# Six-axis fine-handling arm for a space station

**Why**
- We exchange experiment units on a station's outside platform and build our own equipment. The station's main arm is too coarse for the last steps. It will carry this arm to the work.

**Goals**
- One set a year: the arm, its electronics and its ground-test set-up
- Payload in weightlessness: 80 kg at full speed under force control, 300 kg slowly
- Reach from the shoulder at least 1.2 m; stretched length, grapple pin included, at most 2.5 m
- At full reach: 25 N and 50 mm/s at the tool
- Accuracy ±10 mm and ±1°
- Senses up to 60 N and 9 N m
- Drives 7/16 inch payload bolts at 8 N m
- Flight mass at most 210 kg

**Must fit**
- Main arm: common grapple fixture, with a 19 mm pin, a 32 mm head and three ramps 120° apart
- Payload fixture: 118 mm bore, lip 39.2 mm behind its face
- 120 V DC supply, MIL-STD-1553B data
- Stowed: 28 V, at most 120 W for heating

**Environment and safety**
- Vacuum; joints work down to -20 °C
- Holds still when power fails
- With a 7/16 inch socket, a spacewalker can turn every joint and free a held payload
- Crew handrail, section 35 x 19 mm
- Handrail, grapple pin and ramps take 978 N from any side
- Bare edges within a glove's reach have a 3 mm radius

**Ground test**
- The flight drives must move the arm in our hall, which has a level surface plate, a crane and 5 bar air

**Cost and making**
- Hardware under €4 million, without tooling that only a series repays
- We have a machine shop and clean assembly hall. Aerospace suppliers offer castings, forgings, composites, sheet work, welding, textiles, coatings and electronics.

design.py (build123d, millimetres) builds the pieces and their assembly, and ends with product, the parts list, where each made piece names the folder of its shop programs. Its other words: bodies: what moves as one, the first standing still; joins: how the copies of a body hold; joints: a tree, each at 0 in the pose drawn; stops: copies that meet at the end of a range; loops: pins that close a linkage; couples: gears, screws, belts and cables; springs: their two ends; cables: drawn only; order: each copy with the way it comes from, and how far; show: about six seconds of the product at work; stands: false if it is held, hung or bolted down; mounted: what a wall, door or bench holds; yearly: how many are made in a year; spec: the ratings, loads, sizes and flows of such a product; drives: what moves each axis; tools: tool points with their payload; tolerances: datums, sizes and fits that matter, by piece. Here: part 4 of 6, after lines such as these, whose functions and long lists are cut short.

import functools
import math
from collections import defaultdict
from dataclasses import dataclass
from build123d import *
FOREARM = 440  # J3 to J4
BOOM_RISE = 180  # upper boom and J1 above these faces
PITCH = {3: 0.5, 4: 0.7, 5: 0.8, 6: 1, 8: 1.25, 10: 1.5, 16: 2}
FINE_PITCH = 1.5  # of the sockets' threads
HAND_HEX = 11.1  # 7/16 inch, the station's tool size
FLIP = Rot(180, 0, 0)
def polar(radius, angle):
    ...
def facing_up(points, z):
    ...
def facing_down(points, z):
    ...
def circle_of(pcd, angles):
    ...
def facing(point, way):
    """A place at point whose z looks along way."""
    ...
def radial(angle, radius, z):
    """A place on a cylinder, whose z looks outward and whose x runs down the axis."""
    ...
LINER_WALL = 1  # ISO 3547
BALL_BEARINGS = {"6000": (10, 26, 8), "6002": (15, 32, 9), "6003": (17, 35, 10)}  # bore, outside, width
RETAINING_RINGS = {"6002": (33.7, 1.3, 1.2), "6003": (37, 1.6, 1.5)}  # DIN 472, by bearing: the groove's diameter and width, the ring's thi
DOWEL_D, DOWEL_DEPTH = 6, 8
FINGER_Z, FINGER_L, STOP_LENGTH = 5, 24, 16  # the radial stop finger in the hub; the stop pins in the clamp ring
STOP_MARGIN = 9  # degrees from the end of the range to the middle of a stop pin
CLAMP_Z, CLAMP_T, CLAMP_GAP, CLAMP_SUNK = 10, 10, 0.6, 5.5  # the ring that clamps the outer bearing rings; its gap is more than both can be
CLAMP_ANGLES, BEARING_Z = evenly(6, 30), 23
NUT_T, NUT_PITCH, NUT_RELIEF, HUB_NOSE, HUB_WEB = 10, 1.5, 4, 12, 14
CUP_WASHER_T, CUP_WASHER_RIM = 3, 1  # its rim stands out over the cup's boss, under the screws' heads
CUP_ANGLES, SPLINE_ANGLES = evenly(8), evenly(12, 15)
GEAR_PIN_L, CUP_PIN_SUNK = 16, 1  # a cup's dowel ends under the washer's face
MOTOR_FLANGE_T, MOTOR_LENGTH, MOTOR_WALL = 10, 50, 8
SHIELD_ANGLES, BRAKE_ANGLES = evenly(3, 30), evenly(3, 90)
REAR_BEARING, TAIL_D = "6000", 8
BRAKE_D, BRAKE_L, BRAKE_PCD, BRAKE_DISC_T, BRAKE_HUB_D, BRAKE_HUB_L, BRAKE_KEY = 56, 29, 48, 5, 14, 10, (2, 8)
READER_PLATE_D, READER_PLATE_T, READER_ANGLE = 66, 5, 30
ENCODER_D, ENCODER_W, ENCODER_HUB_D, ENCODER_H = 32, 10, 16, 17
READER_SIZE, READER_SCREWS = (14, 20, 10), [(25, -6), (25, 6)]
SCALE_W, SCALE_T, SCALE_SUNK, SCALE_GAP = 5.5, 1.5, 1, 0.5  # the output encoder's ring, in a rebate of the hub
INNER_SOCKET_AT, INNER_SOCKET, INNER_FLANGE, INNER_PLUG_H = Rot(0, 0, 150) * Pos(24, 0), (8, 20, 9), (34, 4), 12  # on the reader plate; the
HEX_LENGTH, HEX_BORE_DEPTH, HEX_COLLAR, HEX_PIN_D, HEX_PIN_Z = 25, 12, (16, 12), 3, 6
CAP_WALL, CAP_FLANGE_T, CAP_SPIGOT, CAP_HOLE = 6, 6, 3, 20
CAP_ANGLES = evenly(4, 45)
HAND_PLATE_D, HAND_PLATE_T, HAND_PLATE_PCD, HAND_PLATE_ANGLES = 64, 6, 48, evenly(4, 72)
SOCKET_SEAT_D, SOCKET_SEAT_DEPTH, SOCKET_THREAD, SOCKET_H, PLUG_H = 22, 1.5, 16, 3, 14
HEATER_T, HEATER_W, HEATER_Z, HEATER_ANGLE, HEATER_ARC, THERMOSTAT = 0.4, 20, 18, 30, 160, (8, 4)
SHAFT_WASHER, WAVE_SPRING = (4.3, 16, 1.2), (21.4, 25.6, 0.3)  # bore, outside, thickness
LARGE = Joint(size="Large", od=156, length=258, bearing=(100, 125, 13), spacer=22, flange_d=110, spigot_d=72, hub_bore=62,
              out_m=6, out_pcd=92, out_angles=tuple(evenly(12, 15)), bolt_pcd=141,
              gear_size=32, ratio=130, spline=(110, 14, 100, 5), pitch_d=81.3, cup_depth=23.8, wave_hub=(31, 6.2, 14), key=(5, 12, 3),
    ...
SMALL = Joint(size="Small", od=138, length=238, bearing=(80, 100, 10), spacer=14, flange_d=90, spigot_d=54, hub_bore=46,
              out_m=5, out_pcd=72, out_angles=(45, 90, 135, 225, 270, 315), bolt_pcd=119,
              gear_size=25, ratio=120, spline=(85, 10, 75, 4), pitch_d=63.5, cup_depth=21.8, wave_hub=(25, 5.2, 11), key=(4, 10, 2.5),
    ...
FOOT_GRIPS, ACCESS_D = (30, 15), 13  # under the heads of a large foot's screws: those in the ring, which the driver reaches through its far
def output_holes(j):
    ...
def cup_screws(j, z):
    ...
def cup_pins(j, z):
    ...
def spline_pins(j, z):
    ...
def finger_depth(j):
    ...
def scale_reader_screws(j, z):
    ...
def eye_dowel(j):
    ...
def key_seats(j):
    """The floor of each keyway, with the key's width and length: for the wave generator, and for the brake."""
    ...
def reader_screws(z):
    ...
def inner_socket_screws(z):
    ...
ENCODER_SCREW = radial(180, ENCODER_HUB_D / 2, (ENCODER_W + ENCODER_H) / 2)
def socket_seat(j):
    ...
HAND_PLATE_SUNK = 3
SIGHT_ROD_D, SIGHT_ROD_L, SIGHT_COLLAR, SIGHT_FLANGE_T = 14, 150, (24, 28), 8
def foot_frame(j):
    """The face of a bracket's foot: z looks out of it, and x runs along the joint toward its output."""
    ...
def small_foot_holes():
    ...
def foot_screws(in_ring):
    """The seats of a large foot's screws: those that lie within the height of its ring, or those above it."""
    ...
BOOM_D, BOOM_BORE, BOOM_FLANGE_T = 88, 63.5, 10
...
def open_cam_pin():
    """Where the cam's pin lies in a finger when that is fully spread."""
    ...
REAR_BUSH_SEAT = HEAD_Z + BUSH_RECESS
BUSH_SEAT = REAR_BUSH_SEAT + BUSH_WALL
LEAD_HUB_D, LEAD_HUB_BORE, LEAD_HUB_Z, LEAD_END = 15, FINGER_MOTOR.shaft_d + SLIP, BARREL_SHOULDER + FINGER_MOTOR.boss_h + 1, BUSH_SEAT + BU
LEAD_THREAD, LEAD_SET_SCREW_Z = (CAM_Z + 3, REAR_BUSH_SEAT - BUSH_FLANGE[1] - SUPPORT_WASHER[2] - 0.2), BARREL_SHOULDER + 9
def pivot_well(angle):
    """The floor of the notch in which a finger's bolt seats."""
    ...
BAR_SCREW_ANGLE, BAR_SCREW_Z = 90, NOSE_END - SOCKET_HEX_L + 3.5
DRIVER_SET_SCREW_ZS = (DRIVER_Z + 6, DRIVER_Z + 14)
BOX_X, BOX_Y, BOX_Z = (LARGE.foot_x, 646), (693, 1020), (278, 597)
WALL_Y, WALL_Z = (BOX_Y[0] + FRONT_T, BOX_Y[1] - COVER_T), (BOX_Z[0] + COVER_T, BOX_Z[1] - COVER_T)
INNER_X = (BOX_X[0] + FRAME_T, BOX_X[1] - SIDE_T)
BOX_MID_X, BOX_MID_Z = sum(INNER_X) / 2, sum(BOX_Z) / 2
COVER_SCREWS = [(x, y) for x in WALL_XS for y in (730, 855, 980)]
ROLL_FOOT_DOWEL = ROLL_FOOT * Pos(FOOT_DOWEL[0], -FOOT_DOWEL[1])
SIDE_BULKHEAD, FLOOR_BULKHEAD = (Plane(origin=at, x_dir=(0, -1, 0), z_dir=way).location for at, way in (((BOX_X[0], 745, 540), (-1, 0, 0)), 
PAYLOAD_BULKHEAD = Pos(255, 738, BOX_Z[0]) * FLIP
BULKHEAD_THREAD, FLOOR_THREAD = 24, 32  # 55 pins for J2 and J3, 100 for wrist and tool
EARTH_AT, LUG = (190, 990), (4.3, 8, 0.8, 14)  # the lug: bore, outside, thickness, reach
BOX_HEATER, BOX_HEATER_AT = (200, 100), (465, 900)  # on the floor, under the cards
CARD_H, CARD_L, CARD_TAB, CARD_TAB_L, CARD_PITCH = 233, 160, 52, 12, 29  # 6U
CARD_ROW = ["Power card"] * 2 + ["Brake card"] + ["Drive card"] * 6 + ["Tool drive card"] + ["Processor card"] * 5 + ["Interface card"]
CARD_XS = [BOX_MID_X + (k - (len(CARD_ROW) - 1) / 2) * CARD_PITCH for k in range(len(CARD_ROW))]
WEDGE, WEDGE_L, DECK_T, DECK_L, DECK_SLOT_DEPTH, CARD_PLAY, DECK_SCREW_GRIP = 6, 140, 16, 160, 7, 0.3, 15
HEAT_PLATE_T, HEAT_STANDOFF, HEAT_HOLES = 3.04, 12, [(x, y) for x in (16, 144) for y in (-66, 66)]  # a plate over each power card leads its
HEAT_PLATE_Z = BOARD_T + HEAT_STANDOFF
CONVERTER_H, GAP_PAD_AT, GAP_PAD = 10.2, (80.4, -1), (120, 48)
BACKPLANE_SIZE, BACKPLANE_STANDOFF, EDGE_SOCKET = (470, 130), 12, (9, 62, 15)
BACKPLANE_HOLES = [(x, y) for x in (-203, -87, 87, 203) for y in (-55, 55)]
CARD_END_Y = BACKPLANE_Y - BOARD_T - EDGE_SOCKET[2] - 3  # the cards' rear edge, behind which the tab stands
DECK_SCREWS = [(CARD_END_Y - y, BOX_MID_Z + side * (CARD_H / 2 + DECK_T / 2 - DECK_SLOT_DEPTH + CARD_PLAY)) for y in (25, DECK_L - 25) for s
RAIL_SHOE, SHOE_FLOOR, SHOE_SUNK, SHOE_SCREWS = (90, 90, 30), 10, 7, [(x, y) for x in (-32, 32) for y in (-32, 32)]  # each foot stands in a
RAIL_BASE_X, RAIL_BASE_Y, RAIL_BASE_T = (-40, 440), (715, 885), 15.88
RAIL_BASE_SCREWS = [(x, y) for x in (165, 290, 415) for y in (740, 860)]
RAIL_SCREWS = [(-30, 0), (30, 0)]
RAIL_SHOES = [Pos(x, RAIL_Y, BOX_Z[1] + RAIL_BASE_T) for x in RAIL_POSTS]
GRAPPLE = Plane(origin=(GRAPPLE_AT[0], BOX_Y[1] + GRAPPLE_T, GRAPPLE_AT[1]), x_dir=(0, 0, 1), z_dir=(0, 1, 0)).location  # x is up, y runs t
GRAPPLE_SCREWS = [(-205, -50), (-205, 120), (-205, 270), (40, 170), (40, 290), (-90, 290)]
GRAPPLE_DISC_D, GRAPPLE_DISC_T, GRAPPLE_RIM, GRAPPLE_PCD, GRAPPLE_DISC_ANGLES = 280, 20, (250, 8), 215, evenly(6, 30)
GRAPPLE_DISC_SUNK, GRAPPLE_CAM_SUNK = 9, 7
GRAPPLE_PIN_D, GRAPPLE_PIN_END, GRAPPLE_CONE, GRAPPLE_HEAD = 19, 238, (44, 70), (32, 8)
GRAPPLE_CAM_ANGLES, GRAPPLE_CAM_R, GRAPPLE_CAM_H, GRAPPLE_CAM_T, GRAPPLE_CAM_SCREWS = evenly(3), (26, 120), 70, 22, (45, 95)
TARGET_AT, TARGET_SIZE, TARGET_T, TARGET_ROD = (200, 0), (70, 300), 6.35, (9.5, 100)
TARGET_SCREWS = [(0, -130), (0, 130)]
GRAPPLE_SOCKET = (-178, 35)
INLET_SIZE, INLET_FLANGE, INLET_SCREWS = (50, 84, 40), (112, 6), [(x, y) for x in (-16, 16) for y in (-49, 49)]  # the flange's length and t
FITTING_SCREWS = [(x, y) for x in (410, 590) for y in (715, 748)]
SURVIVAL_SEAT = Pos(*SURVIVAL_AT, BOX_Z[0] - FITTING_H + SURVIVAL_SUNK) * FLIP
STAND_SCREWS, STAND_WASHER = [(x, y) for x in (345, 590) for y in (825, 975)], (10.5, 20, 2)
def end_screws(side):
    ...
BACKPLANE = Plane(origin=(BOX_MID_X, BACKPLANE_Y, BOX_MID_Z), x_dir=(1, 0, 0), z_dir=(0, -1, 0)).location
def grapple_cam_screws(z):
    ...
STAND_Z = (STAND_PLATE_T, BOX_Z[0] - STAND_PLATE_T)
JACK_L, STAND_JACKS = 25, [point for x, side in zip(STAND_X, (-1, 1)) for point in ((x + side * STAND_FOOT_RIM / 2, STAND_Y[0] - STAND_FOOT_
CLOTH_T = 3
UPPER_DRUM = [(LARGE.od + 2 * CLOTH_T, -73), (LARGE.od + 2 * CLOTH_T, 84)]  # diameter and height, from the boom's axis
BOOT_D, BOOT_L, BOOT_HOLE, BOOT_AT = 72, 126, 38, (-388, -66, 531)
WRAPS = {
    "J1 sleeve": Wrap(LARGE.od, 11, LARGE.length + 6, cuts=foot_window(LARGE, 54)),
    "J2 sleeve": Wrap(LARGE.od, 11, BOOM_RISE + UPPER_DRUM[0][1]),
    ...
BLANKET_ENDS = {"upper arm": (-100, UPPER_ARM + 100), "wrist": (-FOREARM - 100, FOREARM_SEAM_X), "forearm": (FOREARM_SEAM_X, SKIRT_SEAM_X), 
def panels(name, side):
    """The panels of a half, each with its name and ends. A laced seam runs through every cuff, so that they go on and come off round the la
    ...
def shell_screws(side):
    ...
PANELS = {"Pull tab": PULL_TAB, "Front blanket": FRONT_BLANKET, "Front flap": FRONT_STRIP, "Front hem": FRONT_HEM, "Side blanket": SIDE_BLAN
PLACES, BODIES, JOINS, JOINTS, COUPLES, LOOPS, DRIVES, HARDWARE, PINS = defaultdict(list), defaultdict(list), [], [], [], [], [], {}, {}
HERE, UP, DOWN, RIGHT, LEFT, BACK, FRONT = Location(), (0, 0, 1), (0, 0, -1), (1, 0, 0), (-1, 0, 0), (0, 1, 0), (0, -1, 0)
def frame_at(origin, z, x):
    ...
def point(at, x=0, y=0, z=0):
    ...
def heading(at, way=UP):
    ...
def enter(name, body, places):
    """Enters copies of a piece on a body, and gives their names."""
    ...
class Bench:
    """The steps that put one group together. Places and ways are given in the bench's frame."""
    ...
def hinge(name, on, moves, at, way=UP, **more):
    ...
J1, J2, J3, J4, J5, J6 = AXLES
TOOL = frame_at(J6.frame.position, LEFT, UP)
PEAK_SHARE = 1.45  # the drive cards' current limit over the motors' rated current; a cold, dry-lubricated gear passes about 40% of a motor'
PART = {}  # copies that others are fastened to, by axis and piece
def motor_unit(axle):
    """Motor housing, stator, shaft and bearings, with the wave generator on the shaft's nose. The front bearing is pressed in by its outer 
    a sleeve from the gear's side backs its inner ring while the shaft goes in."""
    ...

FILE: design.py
def cartridge(axle):
    """One whole joint, from its output hub to the hexagon on its motor shaft; it is run in before it goes into its bracket."""
    j, housing, output, rotor, size = axle.joint, axle.housing, axle.output, axle.name + " rotor", axle.joint.size
    bench, turned = Bench(axle.name, axle.frame), Rot(0, 0, axle.turned)
    hub = bench.put(f"{size} hub", output, turned)
    bench.bearing(f"{size} main bearing", output, housing, Pos(0, 0, BEARING_Z), travel=70)
    bench.put(f"{size} inner spacer", output, Pos(0, 0, BEARING_Z + j.bearing[2]), travel=60)
    bench.put(f"{size} outer spacer", housing, Pos(0, 0, BEARING_Z + j.bearing[2]), travel=60)
    bench.bearing(f"{size} main bearing", output, housing, Pos(0, 0, j.second_bearing_z))
    bench.put(f"{size} bearing nut", output, Pos(0, 0, j.nut_z), travel=20)
    bench.put(f"{size} output encoder ring", output, Pos(0, 0, j.scale_z), travel=10, join=("glue", hub))
    case = Bench(axle.name + " gear housing", axle.frame)
    PART[axle.name, "gear housing"] = case.put(f"{size} gear housing", housing)
    case.put(f"{size} output encoder reader", housing, Pos(0, 0, j.scale_reader_z), DOWN, 80)
    case.screws(3, 10, housing, scale_reader_screws(j, j.scale_reader_z), "Countersunk screw")
    case.locate(housing, facing_up(eye_dowel(j), j.face_z), PART[axle.name, "gear housing"])
    bench.take(case, travel=80)
    if axle is J6:
        bench.put("Loop cover", housing, Rot(0, 0, LOOP_GAP_ANGLE) * Pos(0, 0, LOOP_COVER_Z), travel=50, join=("glue", PART[axle.name, "gear housing"]))
    ring = bench.put(f"{size} clamp ring", housing, way=DOWN)
    bench.screws(5, 12, housing, facing_down(circle_of(j.bolt_pcd, CLAMP_ANGLES), CLAMP_Z + CLAMP_SUNK))
    bench.dowels(DOWEL_D, FINGER_L, output, [turned * radial(0, j.flange_d / 2 - finger_depth(j), FINGER_Z)], hub)
    stop = min(axle.limit + STOP_MARGIN + 1, 180) if axle is J6 else axle.limit + STOP_MARGIN
    bench.dowels(DOWEL_D, STOP_LENGTH, housing, facing_down(circle_of(j.stop_pcd, sorted({stop, 360 - stop})), CLAMP_Z + j.stop_depth), ring)
    bench.locate(output, [turned * at for at in facing_down([(-j.out_pcd / 2, 0)], 0)], hub, length=20 if axle is J6 else 16)
    bench.dowels(j.gear_pin, GEAR_PIN_L, output, [turned * at for at in cup_pins(j, j.hub_top - j.cup_pin_depth)], hub)
    bench.locate(housing, spline_pins(j, j.spline_z), PART[axle.name, "gear housing"], j.gear_pin, GEAR_PIN_L)
    cup = bench.put(f"{size} flexspline", output, turned * Pos(0, 0, j.spline_z), travel=50)
    seat = j.hub_top + j.cup_boss[2]
    bench.put(f"{size} cup washer", output, turned * Pos(0, 0, seat))
    bench.screws(*j.cup_screw, output, [turned * at for at in cup_screws(j, seat + CUP_WASHER_T)], locked=True)
    bench.put(f"{size} circular spline", housing, Pos(0, 0, j.spline_z), travel=25)
    motor, stator, magnets, wave = motor_unit(axle)
    bench.take(motor, travel=30)
    bench.screws(j.spline[3], 35 if j is LARGE else 30, housing, facing_up(circle_of(j.spline[2], SPLINE_ANGLES), j.motor_z + MOTOR_FLANGE_T))
    shaft = PART[axle.name, "shaft"]
    bench.each(f"Key {BRAKE_KEY[0]}x{BRAKE_KEY[1]}", rotor, [key_seats(j)[1][0]], 4, ("press", shaft))
    brake = enter(f"{size} brake disc", rotor, [axle.frame * Pos(0, 0, j.brake_z)]) + enter(f"{size} brake body", housing, [axle.frame * Pos(0, 0, j.brake_z)])
    bench.step(brake, UP, 70)
    bench.put("Reader plate", housing, Pos(0, 0, j.brake_z + BRAKE_L))
    bench.screws(3, 40, housing, facing_up(circle_of(BRAKE_PCD, BRAKE_ANGLES), j.encoder_z))
    bench.put("Encoder ring", rotor, Pos(0, 0, j.encoder_z))
    bench.screws(3, 4, rotor, [Pos(0, 0, j.encoder_z) * ENCODER_SCREW], "Set screw", locked=True)
    bench.put("Encoder reader", housing, Pos(0, 0, j.encoder_z) * Rot(0, 0, READER_ANGLE), travel=20)
    bench.screws(3, 14, housing, reader_screws(j.encoder_z + READER_SIZE[2]))
    PART[axle.name, "socket"] = bench.put("Inner socket", housing, Pos(0, 0, j.encoder_z) * INNER_SOCKET_AT, travel=20)
    bench.screws(3, 8, housing, inner_socket_screws(j.encoder_z + INNER_FLANGE[1]))
    drive = bench.put("Hand hexagon", rotor, Pos(0, 0, j.hex_z), travel=15)
    bench.dowels(HEX_PIN_D, HEX_COLLAR[0], rotor, [radial(0, -HEX_COLLAR[0] / 2, j.hex_z + HEX_PIN_Z)], drive)
    bench.put(f"{size} heater", housing, Pos(0, 0, j.motor_z + HEATER_Z) * Rot(0, 0, HEATER_ANGLE), (*polar(1, HEATER_ANGLE + HEATER_ARC / 2), 0), 20, ("glue", PART[axle.name, "motor housing"]))
    inner, outer, sign = (output, housing, 1) if axle is J2 else (housing, output, -1)
    hinge(axle.name, inner, outer, axle.frame, range=[-axle.limit - axle.turned, axle.limit - axle.turned])
    hinge(rotor, housing, rotor, axle.frame * Pos(0, 0, j.stack_z))
    COUPLES.append({"follows": rotor, "drive": axle.name, "ratio": sign * j.ratio, "between": [wave, cup], "unit": True})
    DRIVES.append({"joint": axle.name, "by": [stator, magnets], "rated": axle.torque, "peak": round(PEAK_SHARE * axle.torque), "speed": axle.speed, "brake": True})
    return bench


def bracket(bench, axle, way=UP, travel=40):
    PART[axle.name, "bracket"] = bench.put(f"{axle.joint.size} joint bracket", axle.housing, bench.frame.inverse() * axle.frame, way, travel)


def close_joint(bench, axle):
    """The screws between bracket and gear housing, and the cap with its socket, whose pigtail is plugged in while the cap stands aside."""
    j, at, cap = axle.joint, bench.frame.inverse() * axle.frame, Bench(axle.name + " cap", axle.frame)
    bench.screws(j.eye_m, 30, axle.housing, [at * p for p in facing_up(circle_of(j.bolt_pcd, j.eye_angles), j.cap_z - j.eye_sunk)])
    bench.each("Inner plug", axle.housing, [at * INNER_SOCKET_AT * Pos(0, 0, j.encoder_z + INNER_SOCKET[2] - 3)], 10, ("press", PART[axle.name, "socket"]))  # held by its latch
    PART[axle.name, "cap"] = cap.put(f"{j.size} end cap", axle.housing)
    socket = cap.each("Joint socket", axle.housing, [socket_seat(j)], 12)[0]
    cap.each("Joint plug", axle.housing, [socket_seat(j) * Pos(0, 0, SOCKET_H)], 10, ("press", socket))  # held by its coupling ring
    bench.take(cap, heading(at), 120)
    bench.screws(4, 14, axle.housing, [at * p for p in facing_up(circle_of(j.bolt_pcd, CAP_ANGLES), j.cap_z + CAP_FLANGE_T)])


def foot_bolts(bench, axle):
    """The screws of a large bracket's foot, while its ring is still empty."""
    for in_ring, grip in zip((True, False), FOOT_GRIPS):
        bench.screws(6, grip + BOOM_FLANGE_T, axle.housing, [axle.frame * at for at in foot_screws(in_ring)], travel=LARGE.od + grip if in_ring else 0)


def hub_screws(axle, under):
    return [axle.frame * Rot(0, 0, axle.turned) * at for at in facing_down(output_holes(axle.joint), -under)]


def small_joint(bench, axle):
    """A wrist joint: its bracket is bolted on first, then the joint slides into the ring."""
    foot = axle.frame * foot_frame(SMALL)
    bracket(bench, axle, heading(foot, DOWN), 15)
    bench.screws(SMALL.out_m, 25, axle.housing, [foot * at for at in facing_down(small_foot_holes(), -SMALL.foot_t)])
    bench.take(cartridge(axle), heading(axle.frame, DOWN), 160)
    close_joint(bench, axle)


def post(bench, name, at):
    """Stem, collar and air pad under a post; the pad tilts on its stud's ball. The collar is turned until the pad floats, and the lock screw's soft tip then holds the stud."""
    foot, pad, (m, length) = Bench(name, at), name + " pad", POST_SCREW
    bench.put("Post stem", "forearm", at, DOWN, 10)
    bench.screws(5, 16, "forearm", [at * p for p in facing_down(circle_of(STEM_PCD, STEM_ANGLES), STEM_TOP - STEM_FLANGE_T)])
    foot.step(enter("Air pad", pad, [at]) + enter("Ball stud", "forearm", [at]), UP, 0)
    foot.put("Post collar", "forearm", travel=60)
    foot.screws(m, length, "forearm", [radial(TOMMY_ANGLES[0], STUD_FLAT[0] + length, TOMMY_Z)], "Set screw", locked=True, travel=COLLAR_D / 2)
    foot.each("Air fitting", pad, [PAD_PORT], 6)
    bench.take(foot, DOWN, 30)
    bench.each("Lock screw", "forearm", [at * radial(TOMMY_ANGLES[0], STEM_M / 2 + length, LOCK_Z)], NECK_D / 2)
    JOINTS.append({"name": pad, "type": "ball", "on": "forearm", "moves": pad, "at": point(at, z=BALL_Z), "axis": heading(at), "slack": True})


def gearmotor(name, body, at):
    bench = Bench(name, TOOL)
    parts = enter(name + " gearbox", "tool", [TOOL * at]) + enter(name + " shaft", body, [TOOL * at])
    bench.step(parts + enter(name, "tool", [TOOL * at]), UP, 0)
    return bench, parts


def on_flat(motor, length, z):
    """The place of a set screw that bears on the flat of a gear motor's shaft."""
    return radial(0, motor.flat - motor.shaft_d / 2 + length, z)


def driver_spindle():
    """Bearing and cross pin are pressed in on the bench, so that no press load goes through the gearbox; the bearing then passes the bore for the gearbox's boss."""
    bench = Bench("driver spindle", TOOL)
    shaft = bench.put("Driver shaft", "driver")
    inner, _ = bench.bearing(f"Bearing {DRIVER_BEARING}", "driver", "tool", Pos(0, 0, DRIVER_BEARING_Z), travel=60)
    JOINS.append([inner, shaft, "press"])
    PART["spring"] = bench.put("Socket spring", "driver", Pos(0, 0, SPRING_Z), travel=45)
    PART["socket"] = bench.put("Driver socket", "socket", travel=25)
    PART["socket pin"] = bench.dowels(SOCKET_PIN[0], SOCKET_D - 2, "driver", [radial(0, 1 - SOCKET_D / 2, SOCKET_PIN[1])], shaft)[0]
    return bench


def tool(arm):
    bench, wheel, barrel, slide = (Bench(name, TOOL) for name in ("tool", "force sensor", "barrel", "cam"))
    arm.put("Loop drum", "tool", TOOL, LEFT, 80)
    sensor = wheel.put("Force sensor", "tool")
    wheel.dowels(*OVERLOAD_PIN, "tool", overload_places(OVERLOAD_ARM[0] - OVERLOAD_DEPTH), sensor, SENSOR_D / 4)
    wheel.each("Strain gauge", "tool", [at for angle in SENSOR_BEAM_ANGLES for at in gauge_places(angle)], 2, ("glue", sensor))
    arm.take(wheel, LEFT, 15)
    arm.screws(SMALL.out_m, 25, "tool", [TOOL * at for at in facing_up(small_foot_holes(), SENSOR_HUB_H - SENSOR_SUNK)])
    arm.each(f"Stand-off M3x{SENSOR_STANDOFF}", "tool", [TOOL * at for at in facing_up(SENSOR_BOARD_HOLES, SENSOR_HUB_H)], 10)
    arm.put("Sensor board", "tool", TOOL * Pos(0, 0, SENSOR_HUB_H + SENSOR_STANDOFF), LEFT, 10)
    arm.screws(3, 6, "tool", [TOOL * at for at in facing_up(SENSOR_BOARD_HOLES, SENSOR_HUB_H + SENSOR_STANDOFF + BOARD_T)])
    tube = barrel.put("Tool barrel", "tool")
    barrel.locate("tool", [Pos(*CARRIER_DOWEL, BARREL_SHOULDER), Pos(*HEAD_DOWEL, HEAD_Z)], tube, TOOL_DOWEL_D)
    arm.take(barrel, LEFT, 20)
    arm.screws(5, 20, "tool", [TOOL * at for at in facing_up(circle_of(SENSOR_PCD, SENSOR_ANGLES), SENSOR_H + BARREL_FLANGE_T)])
    arm.each(f"Stand-off M3x{JUNCTION_STANDOFF}", "tool", [TOOL * at for at in facing_up(JUNCTION_HOLES, JUNCTION_Z - JUNCTION_STANDOFF)], 10)
    arm.put("Junction board", "tool", TOOL * Pos(0, 0, JUNCTION_Z), LEFT, 200)
    arm.screws(3, 6, "tool", [TOOL * at for at in facing_up(JUNCTION_HOLES, JUNCTION_Z + BOARD_T)])
    arm.put("Tool heater", "tool", TOOL * TOOL_HEATER_AT, heading(TOOL * TOOL_HEATER_AT, (*polar(1, TOOL_HEATER[1] / 2), 0)), 10, ("glue", tube))

    carrier, top = Bench("carrier", TOOL), BARREL_SHOULDER + CARRIER_T
    carrier.put("Rod bush", "tool", facing_up(RODS, BARREL_SHOULDER), travel=15, join=("press", carrier.put("Carrier plate", "tool")))
    carrier.put("Camera", "tool", Pos(CAMERA_R, 0, BARREL_SHOULDER), DOWN, 160)
    carrier.screws(4, 20, "tool", facing_up(CAMERA_SCREWS, top))
    motor, finger_motor = gearmotor("Finger motor", "lead screw", FINGER_MOTOR_AT * Pos(0, 0, BARREL_SHOULDER))
    screw = motor.put("Lead screw", "lead screw", FINGER_MOTOR_AT, travel=30)
    motor.screws(3, 4, "lead screw", [FINGER_MOTOR_AT * on_flat(FINGER_MOTOR, 4, LEAD_SET_SCREW_Z)], "Set screw", locked=True)
    carrier.take(motor, DOWN, 115)
    carrier.screws(3, 16, "tool", [FINGER_MOTOR_AT * at for at in facing_up(motor_screws(FINGER_MOTOR), top)])
    arm.take(carrier, LEFT, 200)
    arm.screws(4, 20, "tool", [TOOL * at for at in facing_up(circle_of(CARRIER_PCD, CARRIER_ANGLES), top)])
    cam = slide.put("Cam ring", "cam")
    slide.put("Guide rod", "cam", facing_up(RODS, ROD_Z), travel=90, join=("press", cam))
    arm.take(slide, LEFT, 140)
    arm.put("Support washer", "lead screw", TOOL * FINGER_MOTOR_AT * Pos(0, 0, LEAD_THREAD[1]), LEFT, 30)
    switches = Bench("cam switches", TOOL * SWITCH_PLATE_AT)
    switches.put("Switch plate", "tool")
    switches.put("Cam switch", "tool", facing_up(SWITCH_HOLES, CAM_D / 2 + SWITCH_GAP - SWITCH_PLATE_R), travel=20)
    switches.put("Switch nut", "tool", facing_up(SWITCH_HOLES, SWITCH_PLATE_T), travel=15)
    switches.put("Switch nut", "tool", facing_down(SWITCH_HOLES, 0), DOWN, 15)
    arm.take(switches, heading(switches.frame), 15)
    arm.screws(4, 10, "tool", [switches.frame * at for at in facing_up(SWITCH_SCREWS, SWITCH_PLATE_T)])

    head = PART["head"] = bench.put("Tool head", "tool")
    motor, driver_motor = gearmotor("Driver motor", "driver", Pos(0, 0, HEAD_Z))
    motor.take(driver_spindle(), travel=30)
    motor.screws(6, 6, "driver", [on_flat(DRIVER_MOTOR, 6, z) for z in DRIVER_SET_SCREW_ZS], "Set screw", locked=True)
    bench.take(motor, DOWN, 140)
    bench.screws(5, 20, "tool", facing_up(motor_screws(DRIVER_MOTOR), HEAD_Z + HEAD_WALL))
    bench.put("Rod bush", "tool", facing_up(RODS, HEAD_Z), DOWN, 15, ("press", head))
    bench.put("Screw bush", "tool", FINGER_MOTOR_AT * Pos(0, 0, BUSH_SEAT), UP, 80, ("press", head))
    bench.put("Screw bush", "tool", FINGER_MOTOR_AT * Pos(0, 0, REAR_BUSH_SEAT) * FLIP, DOWN, 20, ("press", head))
    for k, angle in enumerate(FINGER_ANGLES, 1):
        plane = finger_frame(angle)
        finger = Bench(f"finger {k}", TOOL * plane)
        finger.put("Pivot bush", f"finger {k}", Pos(*PIVOT, -PIVOT_BUSH_L / 2), travel=15, join=("press", finger.put("Finger", f"finger {k}")))
        bench.take(finger, heading(plane, RIGHT), 70)
        bench.each("Release bolt", "tool", [pivot_well(angle)], 75)
        hinge(f"finger {k}", "tool", f"finger {k}", TOOL * plane * Pos(*PIVOT), DOWN, range=[0, FINGER_SWING])
        along = Vector(open_cam_pin()) - Vector(CAM_PIN)
        LOOPS.append({"between": [f"finger {k}", "cam"], "type": "slot", "at": point(TOOL * plane, *CAM_PIN), "axis": heading(TOOL * plane), "along": heading(TOOL * plane, along.normalized())})
    arm.take(bench, LEFT, 180)
    arm.screws(5, 30, "tool", [TOOL * at for at in facing_up(circle_of(BARREL_PCD, BARREL_ANGLES), HEAD_FRONT - HEAD_SUNK)])
    arm.put("Shaft washer", "lead screw", TOOL * FINGER_MOTOR_AT * Pos(0, 0, LEAD_END), LEFT, 70)
    arm.screws(4, 8, "lead screw", [TOOL * FINGER_MOTOR_AT * Pos(0, 0, LEAD_END + SHAFT_WASHER[2])], locked=True)
    arm.dowels(CAM_PIN_D, CAM_LUG_W, "cam", [TOOL * finger_frame(a) * Pos(*CAM_PIN, CAM_LUG_W / 2) * FLIP for a in FINGER_ANGLES], cam)
    PART["nose"] = arm.put("Tool nose", "tool", TOOL, LEFT, 90)
    arm.screws(6, 30, "tool", [TOOL * at for at in facing_up(circle_of(NOSE_PCD, NOSE_ANGLES), NOSE_END - NOSE_SUNK)])
    arm.each("Payload plug", "tool", [TOOL * Pos(*PAYLOAD_PLUG_AT, HEAD_FRONT)], 15)
    for _, length in SHELL_ROWS:
        arm.each(f"Stand-off M3x{length}", "tool", [TOOL * at for at in shell_posts(length)], 15)
    for name, side in (("A", 1), ("B", -1)):
        PART["shell", name] = arm.put(f"Tool shell {name}", "tool", TOOL, heading(TOOL, (0, side, 0)), 100)
        arm.screws(3, 6, "tool", [TOOL * at for at in shell_screws(side)])
    arm.put("Test bar", "socket", TOOL, LEFT, 25)
    arm.screws(4, 5, "socket", [TOOL * radial(BAR_SCREW_ANGLE, HAND_HEX / 2 + 5, BAR_SCREW_Z)], "Set screw", travel=NOSE_D / 2)

    turns = CAM_TRAVEL / PITCH[SCREW_M]
    hinge("finger screw", "tool", "lead screw", TOOL * FINGER_MOTOR_AT * Pos(0, 0, CAM_Z), DOWN, range=[0, 360 * turns])
    JOINTS.append({"name": "cam", "type": "slide", "on": "tool", "moves": "cam", "at": point(TOOL, z=CAM_Z), "axis": heading(TOOL), "range": [0, CAM_TRAVEL]})
    COUPLES.append({"follows": "cam", "drive": "finger screw", "ratio": PITCH[SCREW_M] / 360, "between": [cam, screw]})
    hinge("bolt driver", "tool", "driver", TOOL * Pos(0, 0, DRIVER_BEARING_Z))
    JOINTS.append({"name": "socket", "type": "slide", "on": "driver", "moves": "socket", "at": point(TOOL, z=SOCKET_Z), "axis": heading(TOOL, DOWN), "range": [0, SOCKET_TRAVEL]})
    DRIVES.append({"joint": "finger screw", "by": finger_motor, "rated": 0.6, "peak": 0.85, "speed": 360})
    DRIVES.append({"joint": "bolt driver", "by": driver_motor, "rated": 10, "peak": 13, "speed": 180})


def halves(bench, name, body, at):
    """The two halves of a shaped blanket, laced together along their seams. Gives the two panels at its start, and the two at its end."""
    back, front = ([(bench.put(piece, body, at, heading(at, way), 130), low, high) for piece, low, high in panels(name, side)] for side, way in ((1, BACK), (-1, FRONT)))
    JOINS.extend([a, b, "sew"] for a, low, high in back for b, start, end in front if low < end and start < high)
    JOINS.extend([a[0], b[0], "sew"] for half in (back, front) for a, b in zip(half, half[1:]))
    return [back[0][0], front[0][0]], [back[-1][0], front[-1][0]]


def blankets(bench):
    """Where a blanket is "glued" it hangs on bonded hook-and-loop tape, and where halves and lids are "sewn" they are laced: each comes off by hand"""
    gear, cap = (lambda axle: PART[axle.name, "gear housing"]), (lambda axle: PART[axle.name, "cap"])
    sleeve = bench.wrap("J1 sleeve", "base", J1.frame, ("glue", gear(J1)))
    bench.put("Large blanket lid", "base", J1.frame * Pos(0, 0, WRAPS["J1 sleeve"].high), BACK, 25, ("sew", sleeve))
    bench.wrap("J2 sleeve", "upper arm", J2.frame, ("glue", gear(J2)))
    upper = halves(bench, "upper arm", "upper arm", J2.frame * Pos(0, 0, BOOM_RISE))
    for axle, pair in zip((J2, J3), upper):
        JOINS.extend([half, PART[axle.name, "bracket"], "glue"] for half in pair)
        bench.put("Large blanket lid", "upper arm", axle.frame * Pos(0, 0, BOOM_RISE + UPPER_DRUM[1][1]), UP, 25, ("sew", *pair))
    bench.wrap("Wide hook tape", "upper arm", HERE, ("sew", upper[1][0]))
    bench.wrap("Narrow hook tape", "upper arm", HERE, ("sew", upper[1][1]))
    hem = bench.wrap("Elbow hem", "forearm", HERE, ("glue", PART["elbow plate"]))
    (elbow, _), (fore, fore_end), (wrist, wrist_end) = (halves(bench, name, "forearm", HERE) for name in ("elbow", "forearm", "wrist"))
    JOINS.extend([half, gear(J4), "glue"] for half in wrist)
    JOINS.extend([a, b, "sew"] for one, other in ((elbow, (hem, hem)), (elbow, fore_end), (fore, wrist_end)) for a, b in zip(one, other))
    band = bench.wrap("Elbow band", "forearm", HERE, ("sew", *elbow))
    bench.wrap("Band tab", "forearm", HERE, ("sew", band))
    bench.wrap("Wrist hem", "forearm", Pos(-FOREARM, 0), ("sew", *wrist))
    bench.wrap("Wrist band", "forearm", Pos(-FOREARM, 0), ("sew", *wrist))
    bench.wrap("Wrist flap", "forearm", Pos(-FOREARM, 0), ("sew", wrist[1]))
    bench.put("Pull tab", "forearm", Pos(0, CLOTH_T / 2) * Rot(90, 0, 0), DOWN, 10, ("sew", *fore))
    sleeve = bench.wrap("J5 sleeve", "pitch link", J5.frame, ("glue", gear(J5)))
    bench.put("J5 blanket lid", "pitch link", J5.frame * Pos(0, 0, SMALL.length), FRONT, 25, ("sew", sleeve))
    boot = frame_at(BOOT_AT, RIGHT, UP)
    bench.put("Cable boot", "pitch link", boot * Pos(0, 0, BOOT_L - CLOTH_T), RIGHT, 30, ("sew", bench.wrap("Boot sleeve", "pitch link", boot, ("sew", sleeve))))
    lid = bench.put("J6 blanket lid", "yaw link", J6.frame * Pos(0, 0, SMALL.length), RIGHT, 160, ("glue", cap(J6)))
    bench.wrap("J6 band", "yaw link", J6.frame, ("sew", bench.wrap("J6 sleeve", "yaw link", J6.frame, ("sew", lid))))
    along = frame_at(TOOL.position, UP, LEFT)
    (head, _), (rear, _) = (halves(bench, name, "tool", along) for name in ("head", "tool"))
    JOINS.extend([a, b, "sew"] for a, b in zip(head, rear))
    JOINS.extend([half, PART["shell", name], "glue"] for pair in (head, rear) for half, name in zip(pair, "BA"))
    bench.put("Camera hood", "tool", along, UP, 70, ("sew", *rear, *head))


def arm():
    """The arm from the works of J1 to the tool, with its posts."""
    bench, boom, plate, beam = Bench("arm"), Bench("upper arm"), Bench("elbow plate", Pos(J3.frame.position)), Bench("forearm", Pos(J3.frame.position))
    bench.put("Shoulder bracket", "shoulder", Pos(J2.frame.position))
    bench.take(cartridge(J1), BACK, 20)
    bench.screws(LARGE.out_m, 30, "shoulder", hub_screws(J1, PLATE_T))
    bench.take(cartridge(J2), UP, 20)
    bench.screws(LARGE.out_m, 25, "shoulder", hub_screws(J2, PLATE_T - PLATE_SUNK))
    tube = J2.frame * foot_frame(LARGE)
    boom.locate("upper arm", [tube * at for at in BOOM_DOWELS], boom.put("Upper boom", "upper arm", tube))
    for axle in (J2, J3):
        bracket(boom, axle, heading(axle.frame * foot_frame(LARGE), DOWN), 10)
        foot_bolts(boom, axle)
    boom.each("Loom clamp", "upper arm", [half for seat in BOOM_SEATS for half in clamp_halves(tube * seat)], 12)
    boom.screws(4, 14, "upper arm", [at for seat in BOOM_SEATS for at in clamp_screws(tube * seat, LOOM_CLAMP[2])], "Countersunk screw")
    bench.take(boom, UP, 160)
    close_joint(bench, J2)
    bench.take(cartridge(J3), DOWN, 160)
    close_joint(bench, J3)

    elbow = Pos(J3.frame.position)
    PART["elbow plate"] = plate.put("Elbow plate", "forearm")
    plate.locate("forearm", facing_up(BEAM_DOWELS, 0), PART["elbow plate"])
    bench.take(plate, DOWN, 15)
    bench.screws(LARGE.out_m, 25, "forearm", hub_screws(J3, PLATE_T - PLATE_SUNK))
    beam.locate("forearm", [BEAM_END_DOWEL], beam.put("Forearm boom", "forearm"))
    bench.take(beam, UP, 10)
    bench.screws(8, 20, "forearm", [elbow * at for at in facing_down(BEAM_SCREWS, BEAM_SUNK - PLATE_T)])
    for front, (name, side) in enumerate((("Rear boom lid", 1), ("Front boom lid", -1))):
        lid = Bench(name.lower(), elbow * Pos(0, side * (BEAM_W + LID_T) / 2 + LID_T / 2) * Rot(90, 0, 0))
        sheet, seat = lid.put(name, "forearm"), lid_way(front, LID_T) if front else lid_way(front, 0) * FLIP
        if front:
            lid.each("Grommet", "forearm", [Pos(*LID_WAYS[0], LID_T)], 8, ("snap", sheet))
        lid.each("Loom clamp", "forearm", clamp_halves(seat), 12)
        lid.screws(4, 12, "forearm", clamp_screws(seat, LOOM_CLAMP[2]), "Countersunk screw")
        lid.each("Nut M4", "forearm", [at * FLIP for at in clamp_screws(seat, -LID_T)], 6)
        bench.take(lid, (0, side, 0), 10)
        bench.screws(3, 8, "forearm", [elbow * facing((x, side * (BEAM_W / 2 + LID_T), z), (0, side, 0)) for x, z in BEAM_LID_SCREWS])
    for axle in (J4, J5, J6):
        small_joint(bench, axle)
    for axle, name, length, seat in ((J5, "Hand plate", 12, HAND_PLATE_T - HAND_PLATE_SUNK), (J6, "Sighting rod", 16, SIGHT_FLANGE_T)):
        top = axle.frame * Pos(0, 0, SMALL.length)
        bench.put(name, axle.housing, top, heading(top), 10)
        bench.screws(4, length, axle.housing, [top * at for at in facing_up(circle_of(HAND_PLATE_PCD, HAND_PLATE_ANGLES), seat)])
    tool(bench)

    bench.put("Elbow post", "forearm", HERE, DOWN, 10)
    bench.screws(5, 30, "forearm", facing_down(circle_of(POST_PCD, POST_ANGLES), STEM_TOP + ELBOW_POST_SUNK))
    post(bench, "elbow", HERE)
    wrist = Pos(-FOREARM, 0)
    bench.put("Wrist post", "forearm", wrist, DOWN, 10)
    bench.screws(4, 25, "forearm", [wrist * at for at in facing_down(wrist_post_holes(), WRIST_POST_TOP - POST_ROOF)])
    post(bench, "wrist", wrist)
    return bench


def grapple_fixture(box):
    bench, disc, target = Bench("grapple fixture", GRAPPLE), Bench("grapple disc", GRAPPLE), Pos(*TARGET_AT)
    disc.put("Grapple disc", "base")
    disc.put("Grapple pin", "base", travel=30)
    disc.each("Grapple cam", "base", [Rot(0, 0, a) * Pos(0, 0, GRAPPLE_DISC_T) for a in GRAPPLE_CAM_ANGLES], 240)
    disc.screws(6, 25, "base", grapple_cam_screws(GRAPPLE_CAM_SUNK))
    disc.put("Grapple head", "base", Pos(0, 0, GRAPPLE_PIN_END), travel=10)
    disc.screws(6, 20, "base", [Pos(0, 0, GRAPPLE_PIN_END + GRAPPLE_HEAD[1])], "Countersunk screw")
    PART["grapple plate"] = bench.put("Grapple plate", "base")
    bench.take(disc, travel=10)
    bench.screws(8, 25, "base", facing_up(circle_of(GRAPPLE_PCD, GRAPPLE_DISC_ANGLES), GRAPPLE_DISC_T - GRAPPLE_DISC_SUNK))
    bench.put("Target plate", "base", target, travel=10)
    bench.screws(5, 16, "base", [target * at for at in facing_up(TARGET_SCREWS, TARGET_T)])
    bench.put("Target rod", "base", target * Pos(0, 0, TARGET_T), travel=15)
    bench.put("Power inlet", "base", Pos(*GRAPPLE_SOCKET), travel=15)
    bench.screws(5, 16, "base", [Pos(*GRAPPLE_SOCKET) * at for at in facing_up(INLET_SCREWS, INLET_FLANGE[1])])
    box.take(bench, BACK, 10)
    box.screws(8, 25, "base", [GRAPPLE * at for at in facing_up(GRAPPLE_SCREWS, 0)])

def card_frame(x):
    return frame_at((x - (BOARD_T + WEDGE) / 2, CARD_END_Y - CARD_L, BOX_MID_Z), RIGHT, BACK)


def wedge_clamps(slot, sheet, z):
    wedges = slot.put("Wedge clamp", "base", [Pos(CARD_L / 2, side * (CARD_H - WEDGE) / 2, z) for side in (-1, 1)], travel=10, join=("glue", sheet))
    JOINS.extend([wedge, deck, "clamp"] for wedge, deck in zip(wedges, PART["decks"]))


def plug_in_card(name, x):
    slot, sink = Bench(f"card at {x:g}", card_frame(x)), Bench(f"heat plate at {x:g}", card_frame(x))
    wedge_clamps(slot, slot.put(name, "base"), BOARD_T)
    if name == "Power card":
        plate = sink.put("Heat plate", "base", Pos(0, 0, HEAT_PLATE_Z))
        wedge_clamps(sink, plate, HEAT_PLATE_Z + HEAT_PLATE_T)
        sink.put("Gap pad", "base", Pos(*GAP_PAD_AT, HEAT_PLATE_Z), DOWN, 10, ("glue", plate))
        sink.each(f"Stand-off M3x{HEAT_STANDOFF}", "base", facing_down(HEAT_HOLES, HEAT_PLATE_Z), 10)
        slot.take(sink, UP, 20)
        slot.screws(3, 6, "base", facing_down(HEAT_HOLES, 0))
    return slot


def electronics_box():
    box, rear, plane = Bench("electronics box"), Bench("rear wall"), Bench("backplane", BACKPLANE)
    PART["floor"] = box.put("Bottom cover", "base")
    box.put("Box heater", "base", Pos(*BOX_HEATER_AT, WALL_Z[0]), travel=10, join=("glue", PART["floor"]))
    PART["fitting"] = box.put("Stowage fitting", "base", way=DOWN, travel=10)
    box.each("Survival socket", "base", [SURVIVAL_SEAT], 25)
    box.screws(6, 25, "base", facing_up(FITTING_SCREWS, WALL_Z[0]))
    box.put("Earth lug", "base", Pos(*EARTH_AT, WALL_Z[0]), travel=10)
    box.screws(4, 8, "base", [Pos(*EARTH_AT, WALL_Z[0] + LUG[2])])
    PART["frame"] = box.put("Base frame", "base", travel=10)
    box.locate("base", [ROLL_FOOT_DOWEL], PART["frame"])
    decks = [Pos(BOX_MID_X, CARD_END_Y - DECK_L / 2, BOX_MID_Z + side * (CARD_H / 2 - DECK_SLOT_DEPTH + CARD_PLAY)) * Rot(turn, 0, 0) for side, turn in ((-1, 0), (1, 180))]
    PART["decks"] = box.put("Card deck", "base", decks, RIGHT, 10)
    PART["side"] = box.put("Side wall", "base", travel=10, way=RIGHT)
    box.screws(6, 25, "base", facing_down(COVER_SCREWS, BOX_Z[0]), "Countersunk screw")
    box.screws(5, 25, "base", [facing((x + side * DECK_SCREW_GRIP, y, z), (side, 0, 0)) for x, side in zip(INNER_X, (-1, 1)) for y, z in DECK_SCREWS])
    board = plane.put("Backplane", "base")
    PART["sockets"] = plane.put("Edge socket", "base", [Pos(x - WEDGE / 2 - BOX_MID_X, 0, BOARD_T) for x in CARD_XS], travel=10, join=("solder", board))
    rear.put("Rear wall", "base")
    rear.each(f"Stand-off M3x{BACKPLANE_STANDOFF}", "base", [BACKPLANE * at for at in facing_up(BACKPLANE_HOLES, -BACKPLANE_STANDOFF)], 10)
    rear.take(plane, FRONT, 10)
    rear.screws(3, 6, "base", [BACKPLANE * at for at in facing_up(BACKPLANE_HOLES, BOARD_T)])
    box.take(rear, BACK, 40)
    box.screws(6, 25, "base", end_screws(1), "Countersunk screw")
    for name, at in (("Side", SIDE_BULKHEAD), ("Floor", FLOOR_BULKHEAD)):
        box.each(name + " harness plug", "base", [at], 15, ("press", *box.each(name + " bulkhead socket", "base", [at], 15)))  # held by its coupling ring
    box.each("Payload feed plug", "base", [PAYLOAD_BULKHEAD * Pos(0, 0, SOCKET_H)], 10, ("press", *box.each("Payload feed socket", "base", [PAYLOAD_BULKHEAD], 12)))
    return box


def whole():
    bench, rail = Bench("whole"), Bench("handrail")
    foot = PART["stand"] = bench.put("Stand foot", "base")
    column = bench.put("Stand column", "base", travel=10, join=("weld", foot))
    bench.put("Stand top", "base", travel=10, join=("weld", column))
    bench.screws(10, JACK_L, "base", facing_up(STAND_JACKS, JACK_L), "Set screw")
    bench.put("Nut M10", "base", facing_up(STAND_JACKS, STAND_Z[0]), travel=15)
    bench.take(electronics_box(), UP, 120)
    bench.put("Washer M10", "base", facing_down(STAND_SCREWS, STAND_Z[1]), DOWN, 10)
    bench.detour((0, 0, -80), (0, 300, 0))
    bench.screws(10, 25, "base", facing_down(STAND_SCREWS, STAND_Z[1] - STAND_WASHER[2]))
    bench.detour((0, 0, -80), (0, 300, 0))
    bracket(bench, J1, LEFT, 10)
    foot_bolts(bench, J1)
    bench.take(arm(), FRONT, 160)
    close_joint(bench, J1)
    grapple_fixture(bench)
    for name, x in zip(CARD_ROW, CARD_XS):
        bench.take(plug_in_card(name, x), FRONT, 200)
    front = bench.put("Front cover", "base", way=FRONT, travel=10)
    bench.screws(6, 25, "base", end_screws(-1), "Countersunk screw")
    top = bench.put("Top cover", "base", travel=10)
    bench.screws(6, 25, "base", facing_up(COVER_SCREWS, BOX_Z[1]), "Countersunk screw")
    handrail = rail.put("Handrail", "base")
    rail.put("Rail shoe", "base", RAIL_SHOES, DOWN, 25)
    rail.screws(6, 25, "base", [shoe * at for shoe in RAIL_SHOES for at in facing_down(RAIL_SCREWS, 0)], "Countersunk screw")
    bench.put("Rail base", "base", travel=10)
    bench.screws(8, 25, "base", facing_up(RAIL_BASE_SCREWS, BOX_Z[1] + RAIL_BASE_T))
    bench.take(rail, UP, 10)
    bench.screws(6, 35, "base", [shoe * at for shoe in RAIL_SHOES for at in facing_up(SHOE_SCREWS, RAIL_SHOE[2] - SHOE_SUNK)])
    upright = lambda y: Pos(0, y, 0) * Rot(90, 0, 0)
    cloth = bench.put("Front blanket", "base", upright(BOX_Y[0]), FRONT, 10, ("glue", front))
    bench.put("Front flap", "base", upright(BOX_Y[0] - CLOTH_T), FRONT, 10, ("sew", cloth))
    bench.put("Front hem", "base", upright(BOX_Y[0] - CLOTH_T), FRONT, 10, ("sew", cloth))
    bench.put("Side blanket", "base", frame_at((BOX_X[1], 0, 0), RIGHT, BACK), RIGHT, 10, ("glue", PART["side"]))
    cloth = bench.put("Top blanket", "base", Pos(0, 0, BOX_Z[1]), UP, 10, ("glue", top))
    bench.put("Top flap", "base", Pos(0, 0, BOX_Z[1] + CLOTH_T), UP, 10, ("sew", cloth))
    bench.put("Grapple blanket", "base", upright(BOX_Y[1]), FRONT, 10, ("glue", PART["grapple plate"]))
    blankets(bench)
    bench.put("Rail guard", "base", travel=170, join=("rests", handrail))
    return bench


ORDER = whole().steps


# ---------------------------------------------------------------- pieces
AL, TITANIUM, STAINLESS = "aluminium 6061-T6", "titanium grade 2", "stainless steel 303"
WHITE, GREY_CLOTH, DARK, BARE, BLACK = "#e0dad4 fabric", "#aaa3a2 fabric", "#403d3c paint", "aluminium", "#161616 paint"


def thread(male, d, pitch, at, length):
    return {"male": male, "d": d, "pitch": pitch, "from": point(at), "to": point(at, z=-length)}


def tapped(m, places, depth):
    return [thread(False, m, PITCH[m], at, depth) for at in places]


def made(material, finish, *names, **more):
    return {name: {"folder": name.lower().replace(" ", "_"), "material": material, "finish": finish, **more} for name in names}


def bought(name, material, finish, grams, **more):
    return {"bought": name, "material": material, "finish": finish, "grams": grams, **more}


def foil_heater(rating, grams):
    return bought(f"polyimide foil heater 28 V {rating} with thermostat and thermal fuse", "polyimide", "#c8781e plastic", grams)


def liner(bore, length, grams):
    return bought(f"wrapped composite bush {bore} x {bore + 2 * LINER_WALL} x {length}, bronze backed", "bronze strip with sintered bronze and PTFE lining", "bronze", grams)


def joint_pieces(j, motor, motor_grams, gear_torque, gear_grams, bearing_grams, front_grams):
    size, nut = j.size, (j.nut_thread, NUT_PITCH)
    gear = f"strain wave reducer, cup component set {j.gear_size}, {j.ratio} to 1, {gear_torque} N m, Oldham hub, dry lubricated"
    bearing = "thin section bearing {} x {} x {}, angular contact, dry lubricated".format(*j.bearing)
    front = "deep groove ball bearing {} C4, {} x {} x {}, dry lubricated".format(j.front_bearing, *BALL_BEARINGS[j.front_bearing])  # both rings are pressed, the outer in aluminium: C4 keeps it free when cold
    brake = f"vacuum-rated spring-applied brake {j.brake} N m, 24 V 8 W, bore 8, 56 x 29"
    scale = f"absolute magnetic ring encoder, 18 bit, BiSS-C, 5 V, ring {j.scale_bore} x {j.scale_bore + 2 * SCALE_W:g}, and read head"
    groove, groove_w, ring_t = RETAINING_RINGS[j.front_bearing]
    return {**made(TITANIUM, "titanium", f"{size} hub", threads=[thread(True, *nut, Pos(0, 0, j.scale_z), j.scale_z - j.nut_z - NUT_RELIEF + 0.5)]),
            **made(TITANIUM, "titanium", f"{size} gear housing", f"{size} clamp ring"),
            **made(STAINLESS, "stainless steel", f"{size} bearing nut", threads=[thread(False, *nut, Pos(0, 0, NUT_T), NUT_T)]),
            **made("stainless steel 420", "stainless steel", f"{size} inner spacer", f"{size} outer spacer"),  # they expand as the bearings' rings do
            **made(STAINLESS, "stainless steel", *(f"{size} {name}" for name in ("cup washer", "motor shaft", "end shield"))),
            **made(AL, BARE, f"{size} motor housing", f"{size} end cap", f"{size} joint bracket"),
            f"{size} main bearing inner ring": bought(bearing, "stainless steel 440C", "ground steel", bearing_grams[0]),
            f"{size} main bearing outer ring": bought(bearing, "stainless steel 440C", "ground steel", bearing_grams[1]),
            f"{size} circular spline": bought(gear, "stainless steel", "grey steel", gear_grams[0]),
            f"{size} flexspline": bought(gear, "stainless steel", "bright steel", gear_grams[1]),
            f"{size} wave generator": bought(gear, "stainless steel", "bright steel", gear_grams[2]),
            f"{size} motor stator": bought(motor, "laminated silicon steel, copper", "copper", motor_grams[0]),
            f"{size} motor rotor": bought(motor, "steel ring with samarium-cobalt magnets", "nickel", motor_grams[1]),
            f"{size} brake body": bought(brake, "mild steel S235", "nickel", 305),
            f"{size} brake disc": bought(brake, "steel hub, disc with ceramic linings", "black plastic", 25),
            f"{size} output encoder ring": bought(scale, "stainless steel 430, bonded magnet", "blackened steel", round(0.2 * j.scale_bore)),
            f"{size} output encoder reader": bought(scale, "aluminium", "black paint", 10),
            f"{size} circlip": bought(f"bore circlip DIN 472 {BALL_BEARINGS[j.front_bearing][1]} x {ring_t}, groove {groove} x {groove_w}", "spring steel", "blackened spring steel", round(0.06 * groove * ring_t, 1)),
            f"{size} heater": foil_heater("10 W in either of two elements, each", 8),
            f"Key {j.key[0]}x{j.key[1]}": bought(f"parallel key DIN6885 A {j.key[0]} x {j.key[0]} x {j.key[1]}, steel C45", "steel C45", "bright steel", round(0.007 * j.key[0] ** 2 * j.key[1], 1)),
            **{f"Bearing {j.front_bearing} {ring} ring": bought(front, "stainless steel 440C", "ground steel", grams) for ring, grams in zip(("inner", "outer"), front_grams)}}


def gearmotor_pieces(name, motor, rating, grams):
    unit = f"vacuum-rated planetary gear motor {motor.d} mm, 24 V, {rating}"
    return {name + " gearbox": bought(unit, "stainless steel", "steel", grams[0], threads=tapped(motor.m, facing_up(motor_screws(motor), 0), motor.depth)),
            name: bought(unit, "mild steel", "nickel", grams[1]), name + " shaft": bought(unit, "stainless steel", "steel", grams[2])}


def standoff(length):
    return bought(f"stainless hexagon stand-off M3 x {length}, male-female", "stainless steel", "stainless steel", round(0.22 * length, 1), threads=[thread(True, 3, PITCH[3], HERE, 6), *tapped(3, [Pos(0, 0, length)], 6)])


def hardened_pin(d, length):
    return bought(f"hardened dowel pin {d} m6 x {length}, steel, ISO 8734", "hardened steel, 60 HRC", "ground steel", round(0.0062 * d * d * length, 1))


def connector(name, m, pins, grams):
    """A bulkhead socket and the harness plug that mates with it."""
    return {f"{name} bulkhead socket": bought(f"circular bulkhead connector socket M{m}, {pins} pins, keyed, 200 V 5 A", "aluminium", "nickel", grams[0], threads=[thread(True, m, FINE_PITCH, HERE, 12)]),
            f"{name} harness plug": bought(f"circular connector plug with backshell and cable clamp, {pins} pins, keyed, 200 V 5 A", "aluminium", "nickel", grams[1])}


ENCODER = "absolute magnetic shaft encoder, 14 bit, BiSS-C, 5 V, ring 32 x 17 with bore 8, and reader"  # for speed and commutation; it shares its four lines with the output encoder
CAM_SWITCH = "inductive proximity switch M5 x 0.5, 25 long, 1.5 mm, NPN, 5 to 30 V"
AIR_PAD = "flat round air bearing 102 mm on a ball stud M16 with a flat, 5 bar, 2200 N"
NO_ZINC = {"material": "stainless steel", "finish": "stainless steel"}  # zinc and bright tin sublime or grow whiskers in vacuum
PIECES = {
    **joint_pieces(LARGE, "vacuum-rated frameless brushless motor, 70 x 10 stack, 28 V low-speed winding, 0.75 N m at 2 A, Hall sensors", (195, 72), 137, (445, 178, 267), (165, 142), (14, 25)),
    **joint_pieces(SMALL, "vacuum-rated frameless brushless motor, 50 x 14 stack, 28 V low-speed winding, 0.42 N m at 2 A, Hall sensors", (125, 45), 67, (210, 84, 126), (82, 70), (11, 19)),
    **{f"Bearing {REAR_BEARING} {ring} ring": {"bought": f"BEARING {REAR_BEARING}"} for ring in ("inner", "outer")},
    "Wave spring washer": bought("wave spring washer for bearing 6000, 25.6 x 21.4 x 0.3, 40 N", "spring steel", "bright steel", 0.4, flexible=True),
    "Shaft washer": bought("large or penny washer M4, 16 x 1.2, stainless", "stainless steel", "stainless steel", 1.8),
    "Key 2x8": bought("parallel key DIN6885 A 2 x 2 x 8, steel C45", "steel C45", "bright steel", 0.2),
    "Encoder ring": bought(ENCODER, "mild steel S235", "blackened steel", 70, threads=tapped(3, [ENCODER_SCREW], (ENCODER_HUB_D - TAIL_D) / 2)),
    "Encoder reader": bought(ENCODER, "aluminium", "aluminium", 7),
    "Joint socket": bought("circular connector socket M16, 21 pins, keyed, 8 A", "aluminium", "nickel", 14, threads=[thread(True, SOCKET_THREAD, FINE_PITCH, HERE, 6)]),
    "Joint plug": bought("circular connector plug M16, 21 pins, keyed, 8 A", "aluminium", "nickel", 10),
    "Inner socket": bought("rectangular connector socket with flange, 21 pins, keyed, 5 A", "aluminium", "nickel", 4),
    "Inner plug": bought("rectangular connector plug, 21 pins, keyed, latching, 5 A", "aluminium", "nickel", 4),
    **made(AL, BARE, "Reader plate", "Upper boom", "Elbow plate", "Forearm boom", "Rear boom lid", "Front boom lid", "Loom clamp", "Shoulder bracket"),
    "Nut M4": {"bought": "ISO4032 M4", **NO_ZINC},
    "Grommet": bought("rubber grommet for a 25 mm hole, 25 x 19, 2 mm panel, FKM", "rubber FKM", "black rubber", 3, flexible=True),
    **made(STAINLESS, "stainless steel", "Hand hexagon"),
    **made(AL, "#e6e1da paint", "Hand plate"),
    **made(AL, "#e6e1da paint", "Tool head", threads=tapped(RELEASE_M, [pivot_well(angle) for angle in FINGER_ANGLES], PIVOT_WALL)),
    **made(AL, BARE, "Sighting rod"),
    # posts
    **made(AL, BLACK, "Elbow post", "Wrist post"),
    **made(AL, BLACK, "Post collar", threads=tapped(STEM_M, [Pos(0, 0, COLLAR_FLOOR)], COLLAR_FLOOR - COLLAR_Z)),
    **made(AL, BLACK, "Post stem", threads=tapped(STEM_M, facing_down([(0, 0)], NECK_Z), STEM_DEPTH)),
    "Air pad": bought(AIR_PAD, "aluminium, porous carbon", "bright aluminium", 560, threads=tapped(5, [PAD_PORT], 6)),
    "Ball stud": bought(AIR_PAD, "stainless steel", "stainless steel", 115, threads=[thread(True, STEM_M, PITCH[STEM_M], Pos(0, 0, STUD_TOP), STUD_TOP - COLLAR_Z - 1)]),
    "Lock screw": bought("set screw M{} x {} with a brass tip".format(*POST_SCREW), "stainless steel", "stainless steel", 2.2, threads=[thread(True, POST_SCREW[0], PITCH[POST_SCREW[0]], HERE, POST_SCREW[1])]),
    "Air fitting": bought("push-in pneumatic fitting M5, 4 mm tube, straight, 10 bar", "brass", "nickel", 7.7, threads=[thread(True, 5, PITCH[5], HERE, 4)]),
    # tool
    **made("aluminium 7075-T6", BARE, "Force sensor"),
    **made(AL, BARE, "Tool barrel", "Carrier plate", "Switch plate", "Loop drum", "Loop cover"),
    **made(AL, "#8d8a86 anodised aluminium", "Tool nose"),
    **made("aluminium 5052-H32", BARE, "Tool shell A", "Tool shell B"),
    **made("stainless steel 420", "dark steel", "Finger"),
    **made("stainless steel 420", "ground steel", "Guide rod"),
    **made(STAINLESS, "stainless steel", "Release bolt", threads=[thread(True, RELEASE_M, PITCH[RELEASE_M], Pos(0, 0, -RELEASE_THREAD[0]), RELEASE_THREAD[1] - RELEASE_THREAD[0])]),
    **made("phosphor bronze", "bronze", "Cam ring", threads=tapped(SCREW_M, [FINGER_MOTOR_AT * Pos(0, 0, CAM_Z + CAM_NUT_L)], CAM_NUT_L)),
    **made(STAINLESS, "stainless steel", "Lead screw", threads=[thread(True, SCREW_M, PITCH[SCREW_M], Pos(0, 0, LEAD_THREAD[1]), LEAD_THREAD[1] - LEAD_THREAD[0])]),
    **made(STAINLESS, "stainless steel", "Driver shaft", "Driver socket", "Test bar"),
    **made("stainless steel 304", "stainless steel", "Socket spring"),
    **gearmotor_pieces("Driver motor", DRIVER_MOTOR, "30 rpm, 10 N m", (799.5, 900, 35.3)),
    **gearmotor_pieces("Finger motor", FINGER_MOTOR, "60 rpm, 0.6 N m", (85.8, 85, 5.3)),
    "Rod bush": liner(ROD_D, LINER_L, 3.4),
    "Pivot bush": liner(PIVOT_D, PIVOT_BUSH_L, 1.8),
    "Screw bush": bought("flanged plain bush 6 x 10 x 10, flange 14 x 2, polyimide with MoS2, for vacuum", "polyimide", "dark grey plastic", 1),
    "Support washer": bought("support washer DIN 988 S 6 x 12 x 1.2, hardened and ground", "spring steel", "ground steel", 0.8),
    "Tool heater": foil_heater("10 W", 6),
    "Cam switch": bought(CAM_SWITCH, "stainless steel", "stainless steel", 3, threads=[thread(True, SWITCH_M, SWITCH_PITCH, Pos(0, 0, SWITCH_L), SWITCH_L)]),
    "Switch nut": bought("thin nut M5 x 0.5, stainless, 8 across flats", "stainless steel", "stainless steel", 0.7, threads=[thread(False, SWITCH_M, SWITCH_PITCH, Pos(0, 0, SWITCH_NUT[1]), SWITCH_NUT[1])]),
    "Strain gauge": bought("foil strain gauge with two parallel grids, 350 ohm", "polyimide", "#c8781e plastic", 0.01),
    "Camera": bought("fixed-focus video camera with lens tube, 28 V 4 W", "aluminium, glass", "black paint", 650, threads=tapped(4, facing_up([(x - CAMERA_R, y) for x, y in CAMERA_SCREWS], 0), 10)),
    "Payload plug": bought("blind-mate payload connector M16, recessed floating socket contacts, 120 V 5 A", "aluminium", "nickel", 35, threads=[thread(True, SOCKET_THREAD, FINE_PITCH, HERE, 10)]),  # its crimped contacts are pushed in once the lead is through the head
    # base
    **made(AL, DARK, "Base frame", "Side wall", "Top cover", "Bottom cover", "Front cover", "Rear wall", "Stowage fitting", "Target plate"),
    **made(AL, DARK, "Grapple plate", threads=tapped(6, [Pos(*TARGET_AT)], 10)),
    **made(AL, BARE, "Card deck", "Heat plate", "Rail base", "Rail shoe", "Grapple cam"),
    "Gap pad": bought("thermal gap pad 120 x 48 x 2.3, 3 W/m K, low outgassing", "silicone", "grey rubber", 30),
    **made(AL, BARE, "Grapple disc", threads=tapped(16, [Pos(0, 0, GRAPPLE_DISC_T)], GRAPPLE_DISC_T)),
    **made(AL, BARE, "Target rod", threads=[thread(True, 6, PITCH[6], Pos(0, 0, -2.5), 11.5)]),
    **made(AL, BARE, "Handrail"),
    **made("titanium grade 5", "titanium", "Grapple pin", threads=[thread(True, 16, PITCH[16], Pos(0, 0, GRAPPLE_DISC_T - 4), GRAPPLE_DISC_T - 6)]),
    **made(TITANIUM, "titanium", "Grapple head"),
    **made("mild steel S235", "#4a4644 paint", "Stand foot", "Stand column", "Stand top"),
    **made("FR4", "green", *sorted(set(CARD_ROW)), "Backplane", "Sensor board", "Junction board"),
    "Edge socket": bought("card edge connector, 2 x 20 contacts, 2.54 pitch, 3 A a contact", "PBT", "black plastic", 12),
    "Wedge clamp": bought("wedge lock card retainer clamp 140 x 6 x 6", "aluminium", "aluminium", 13),
    **connector("Side", BULKHEAD_THREAD, 55, (45, 80)),
    **connector("Floor", FLOOR_THREAD, 100, (70, 120)),
    "Payload feed socket": bought("circular connector socket M16, 3 pins, keyed, 200 V 13 A", "aluminium", "nickel", 14, threads=[thread(True, SOCKET_THREAD, FINE_PITCH, HERE, 6)]),
    "Payload feed plug": bought("circular connector plug M16, 3 pins, keyed, 200 V 13 A", "aluminium", "nickel", 10),
    "Power inlet": bought("blind-mate 120 V DC power inlet connector with data and video contacts, floating insert, funnel and guide pins, 8 A", "aluminium", "nickel", 320),
    "Survival socket": bought("blind-mate connector socket M16, 3 floating contacts, 28 V 8 A", "aluminium", "nickel", 14, threads=[thread(True, SOCKET_THREAD, FINE_PITCH, HERE, 6)]),
    "Box heater": foil_heater("30 W", 14),
    "Earth lug": bought("toothed ring lug M4 for the earth wire, crimped", "copper", "nickel", 1.2),
    **{f"Stand-off M3x{length}": standoff(length) for length in (SENSOR_STANDOFF, BACKPLANE_STANDOFF, SHELL_ROWS[1][1])},
    "Washer M10": {"bought": "ISO7089 M10"},
    "Nut M10": {"bought": "ISO4032 M10"},
    **{name: {"bought": size} for name, size in HARDWARE.items()},
    **{name: hardened_pin(*size) for name, size in PINS.items()},
    # blankets
    **made("fabric", WHITE, *(piece for name in BLANKET_ENDS for side in (1, -1) for piece, _, _ in panels(name, side)), *(name for name in WRAPS if "tape" not in name)),
    **made("fabric", WHITE, "Large blanket lid", "J5 blanket lid", "J6 blanket lid", "Cable boot", "Camera hood"),
    **made("fabric", "black fabric", "Wide hook tape", "Narrow hook tape", "Pull tab"),
    **made("fabric", GREY_CLOTH, *(name for name in PANELS if "tab" not in name)),
    **made("PET", "#8fbbe6 plastic", "Rail guard"),
}


# ---------------------------------------------------------------- harness
def cable(d, finish, *runs, toward=None):
    """A cable through runs of points; each run is a body, a frame and the points in that frame. Its end may be aimed toward a further point."""
    stations = [(body, Vector(point(frame, *p))) for body, frame, *points in runs for p in points]
    through = []
    for k, (body, here) in enumerate(stations):
        before, after = here - stations[max(k - 1, 0)][1], stations[min(k + 1, len(stations) - 1)][1] - here
        way = sum((step.normalized() / step.length for step in (before, after) if step.length), Vector()).normalized()
        if toward and not after.length:
            way = (Vector(toward) - here).normalized()
        through.append([body, [round(v, 1) for v in here], [round(v, 3) for v in way]])
    return {"d": d, "finish": finish, "through": through}


def round_about(*stations):
    """Points from (radius, angle, z)."""
    return [(*polar(radius, angle), z) for radius, angle, z in stations]


ENCODER_LEAD = 3.2  # a screened cable: 5 V, ground, and the pairs for clock and data
PIGTAIL_R = {"Large": 42, "Small": 40}  # the service loop under a cap; it reaches twice as far as the cap must be lifted
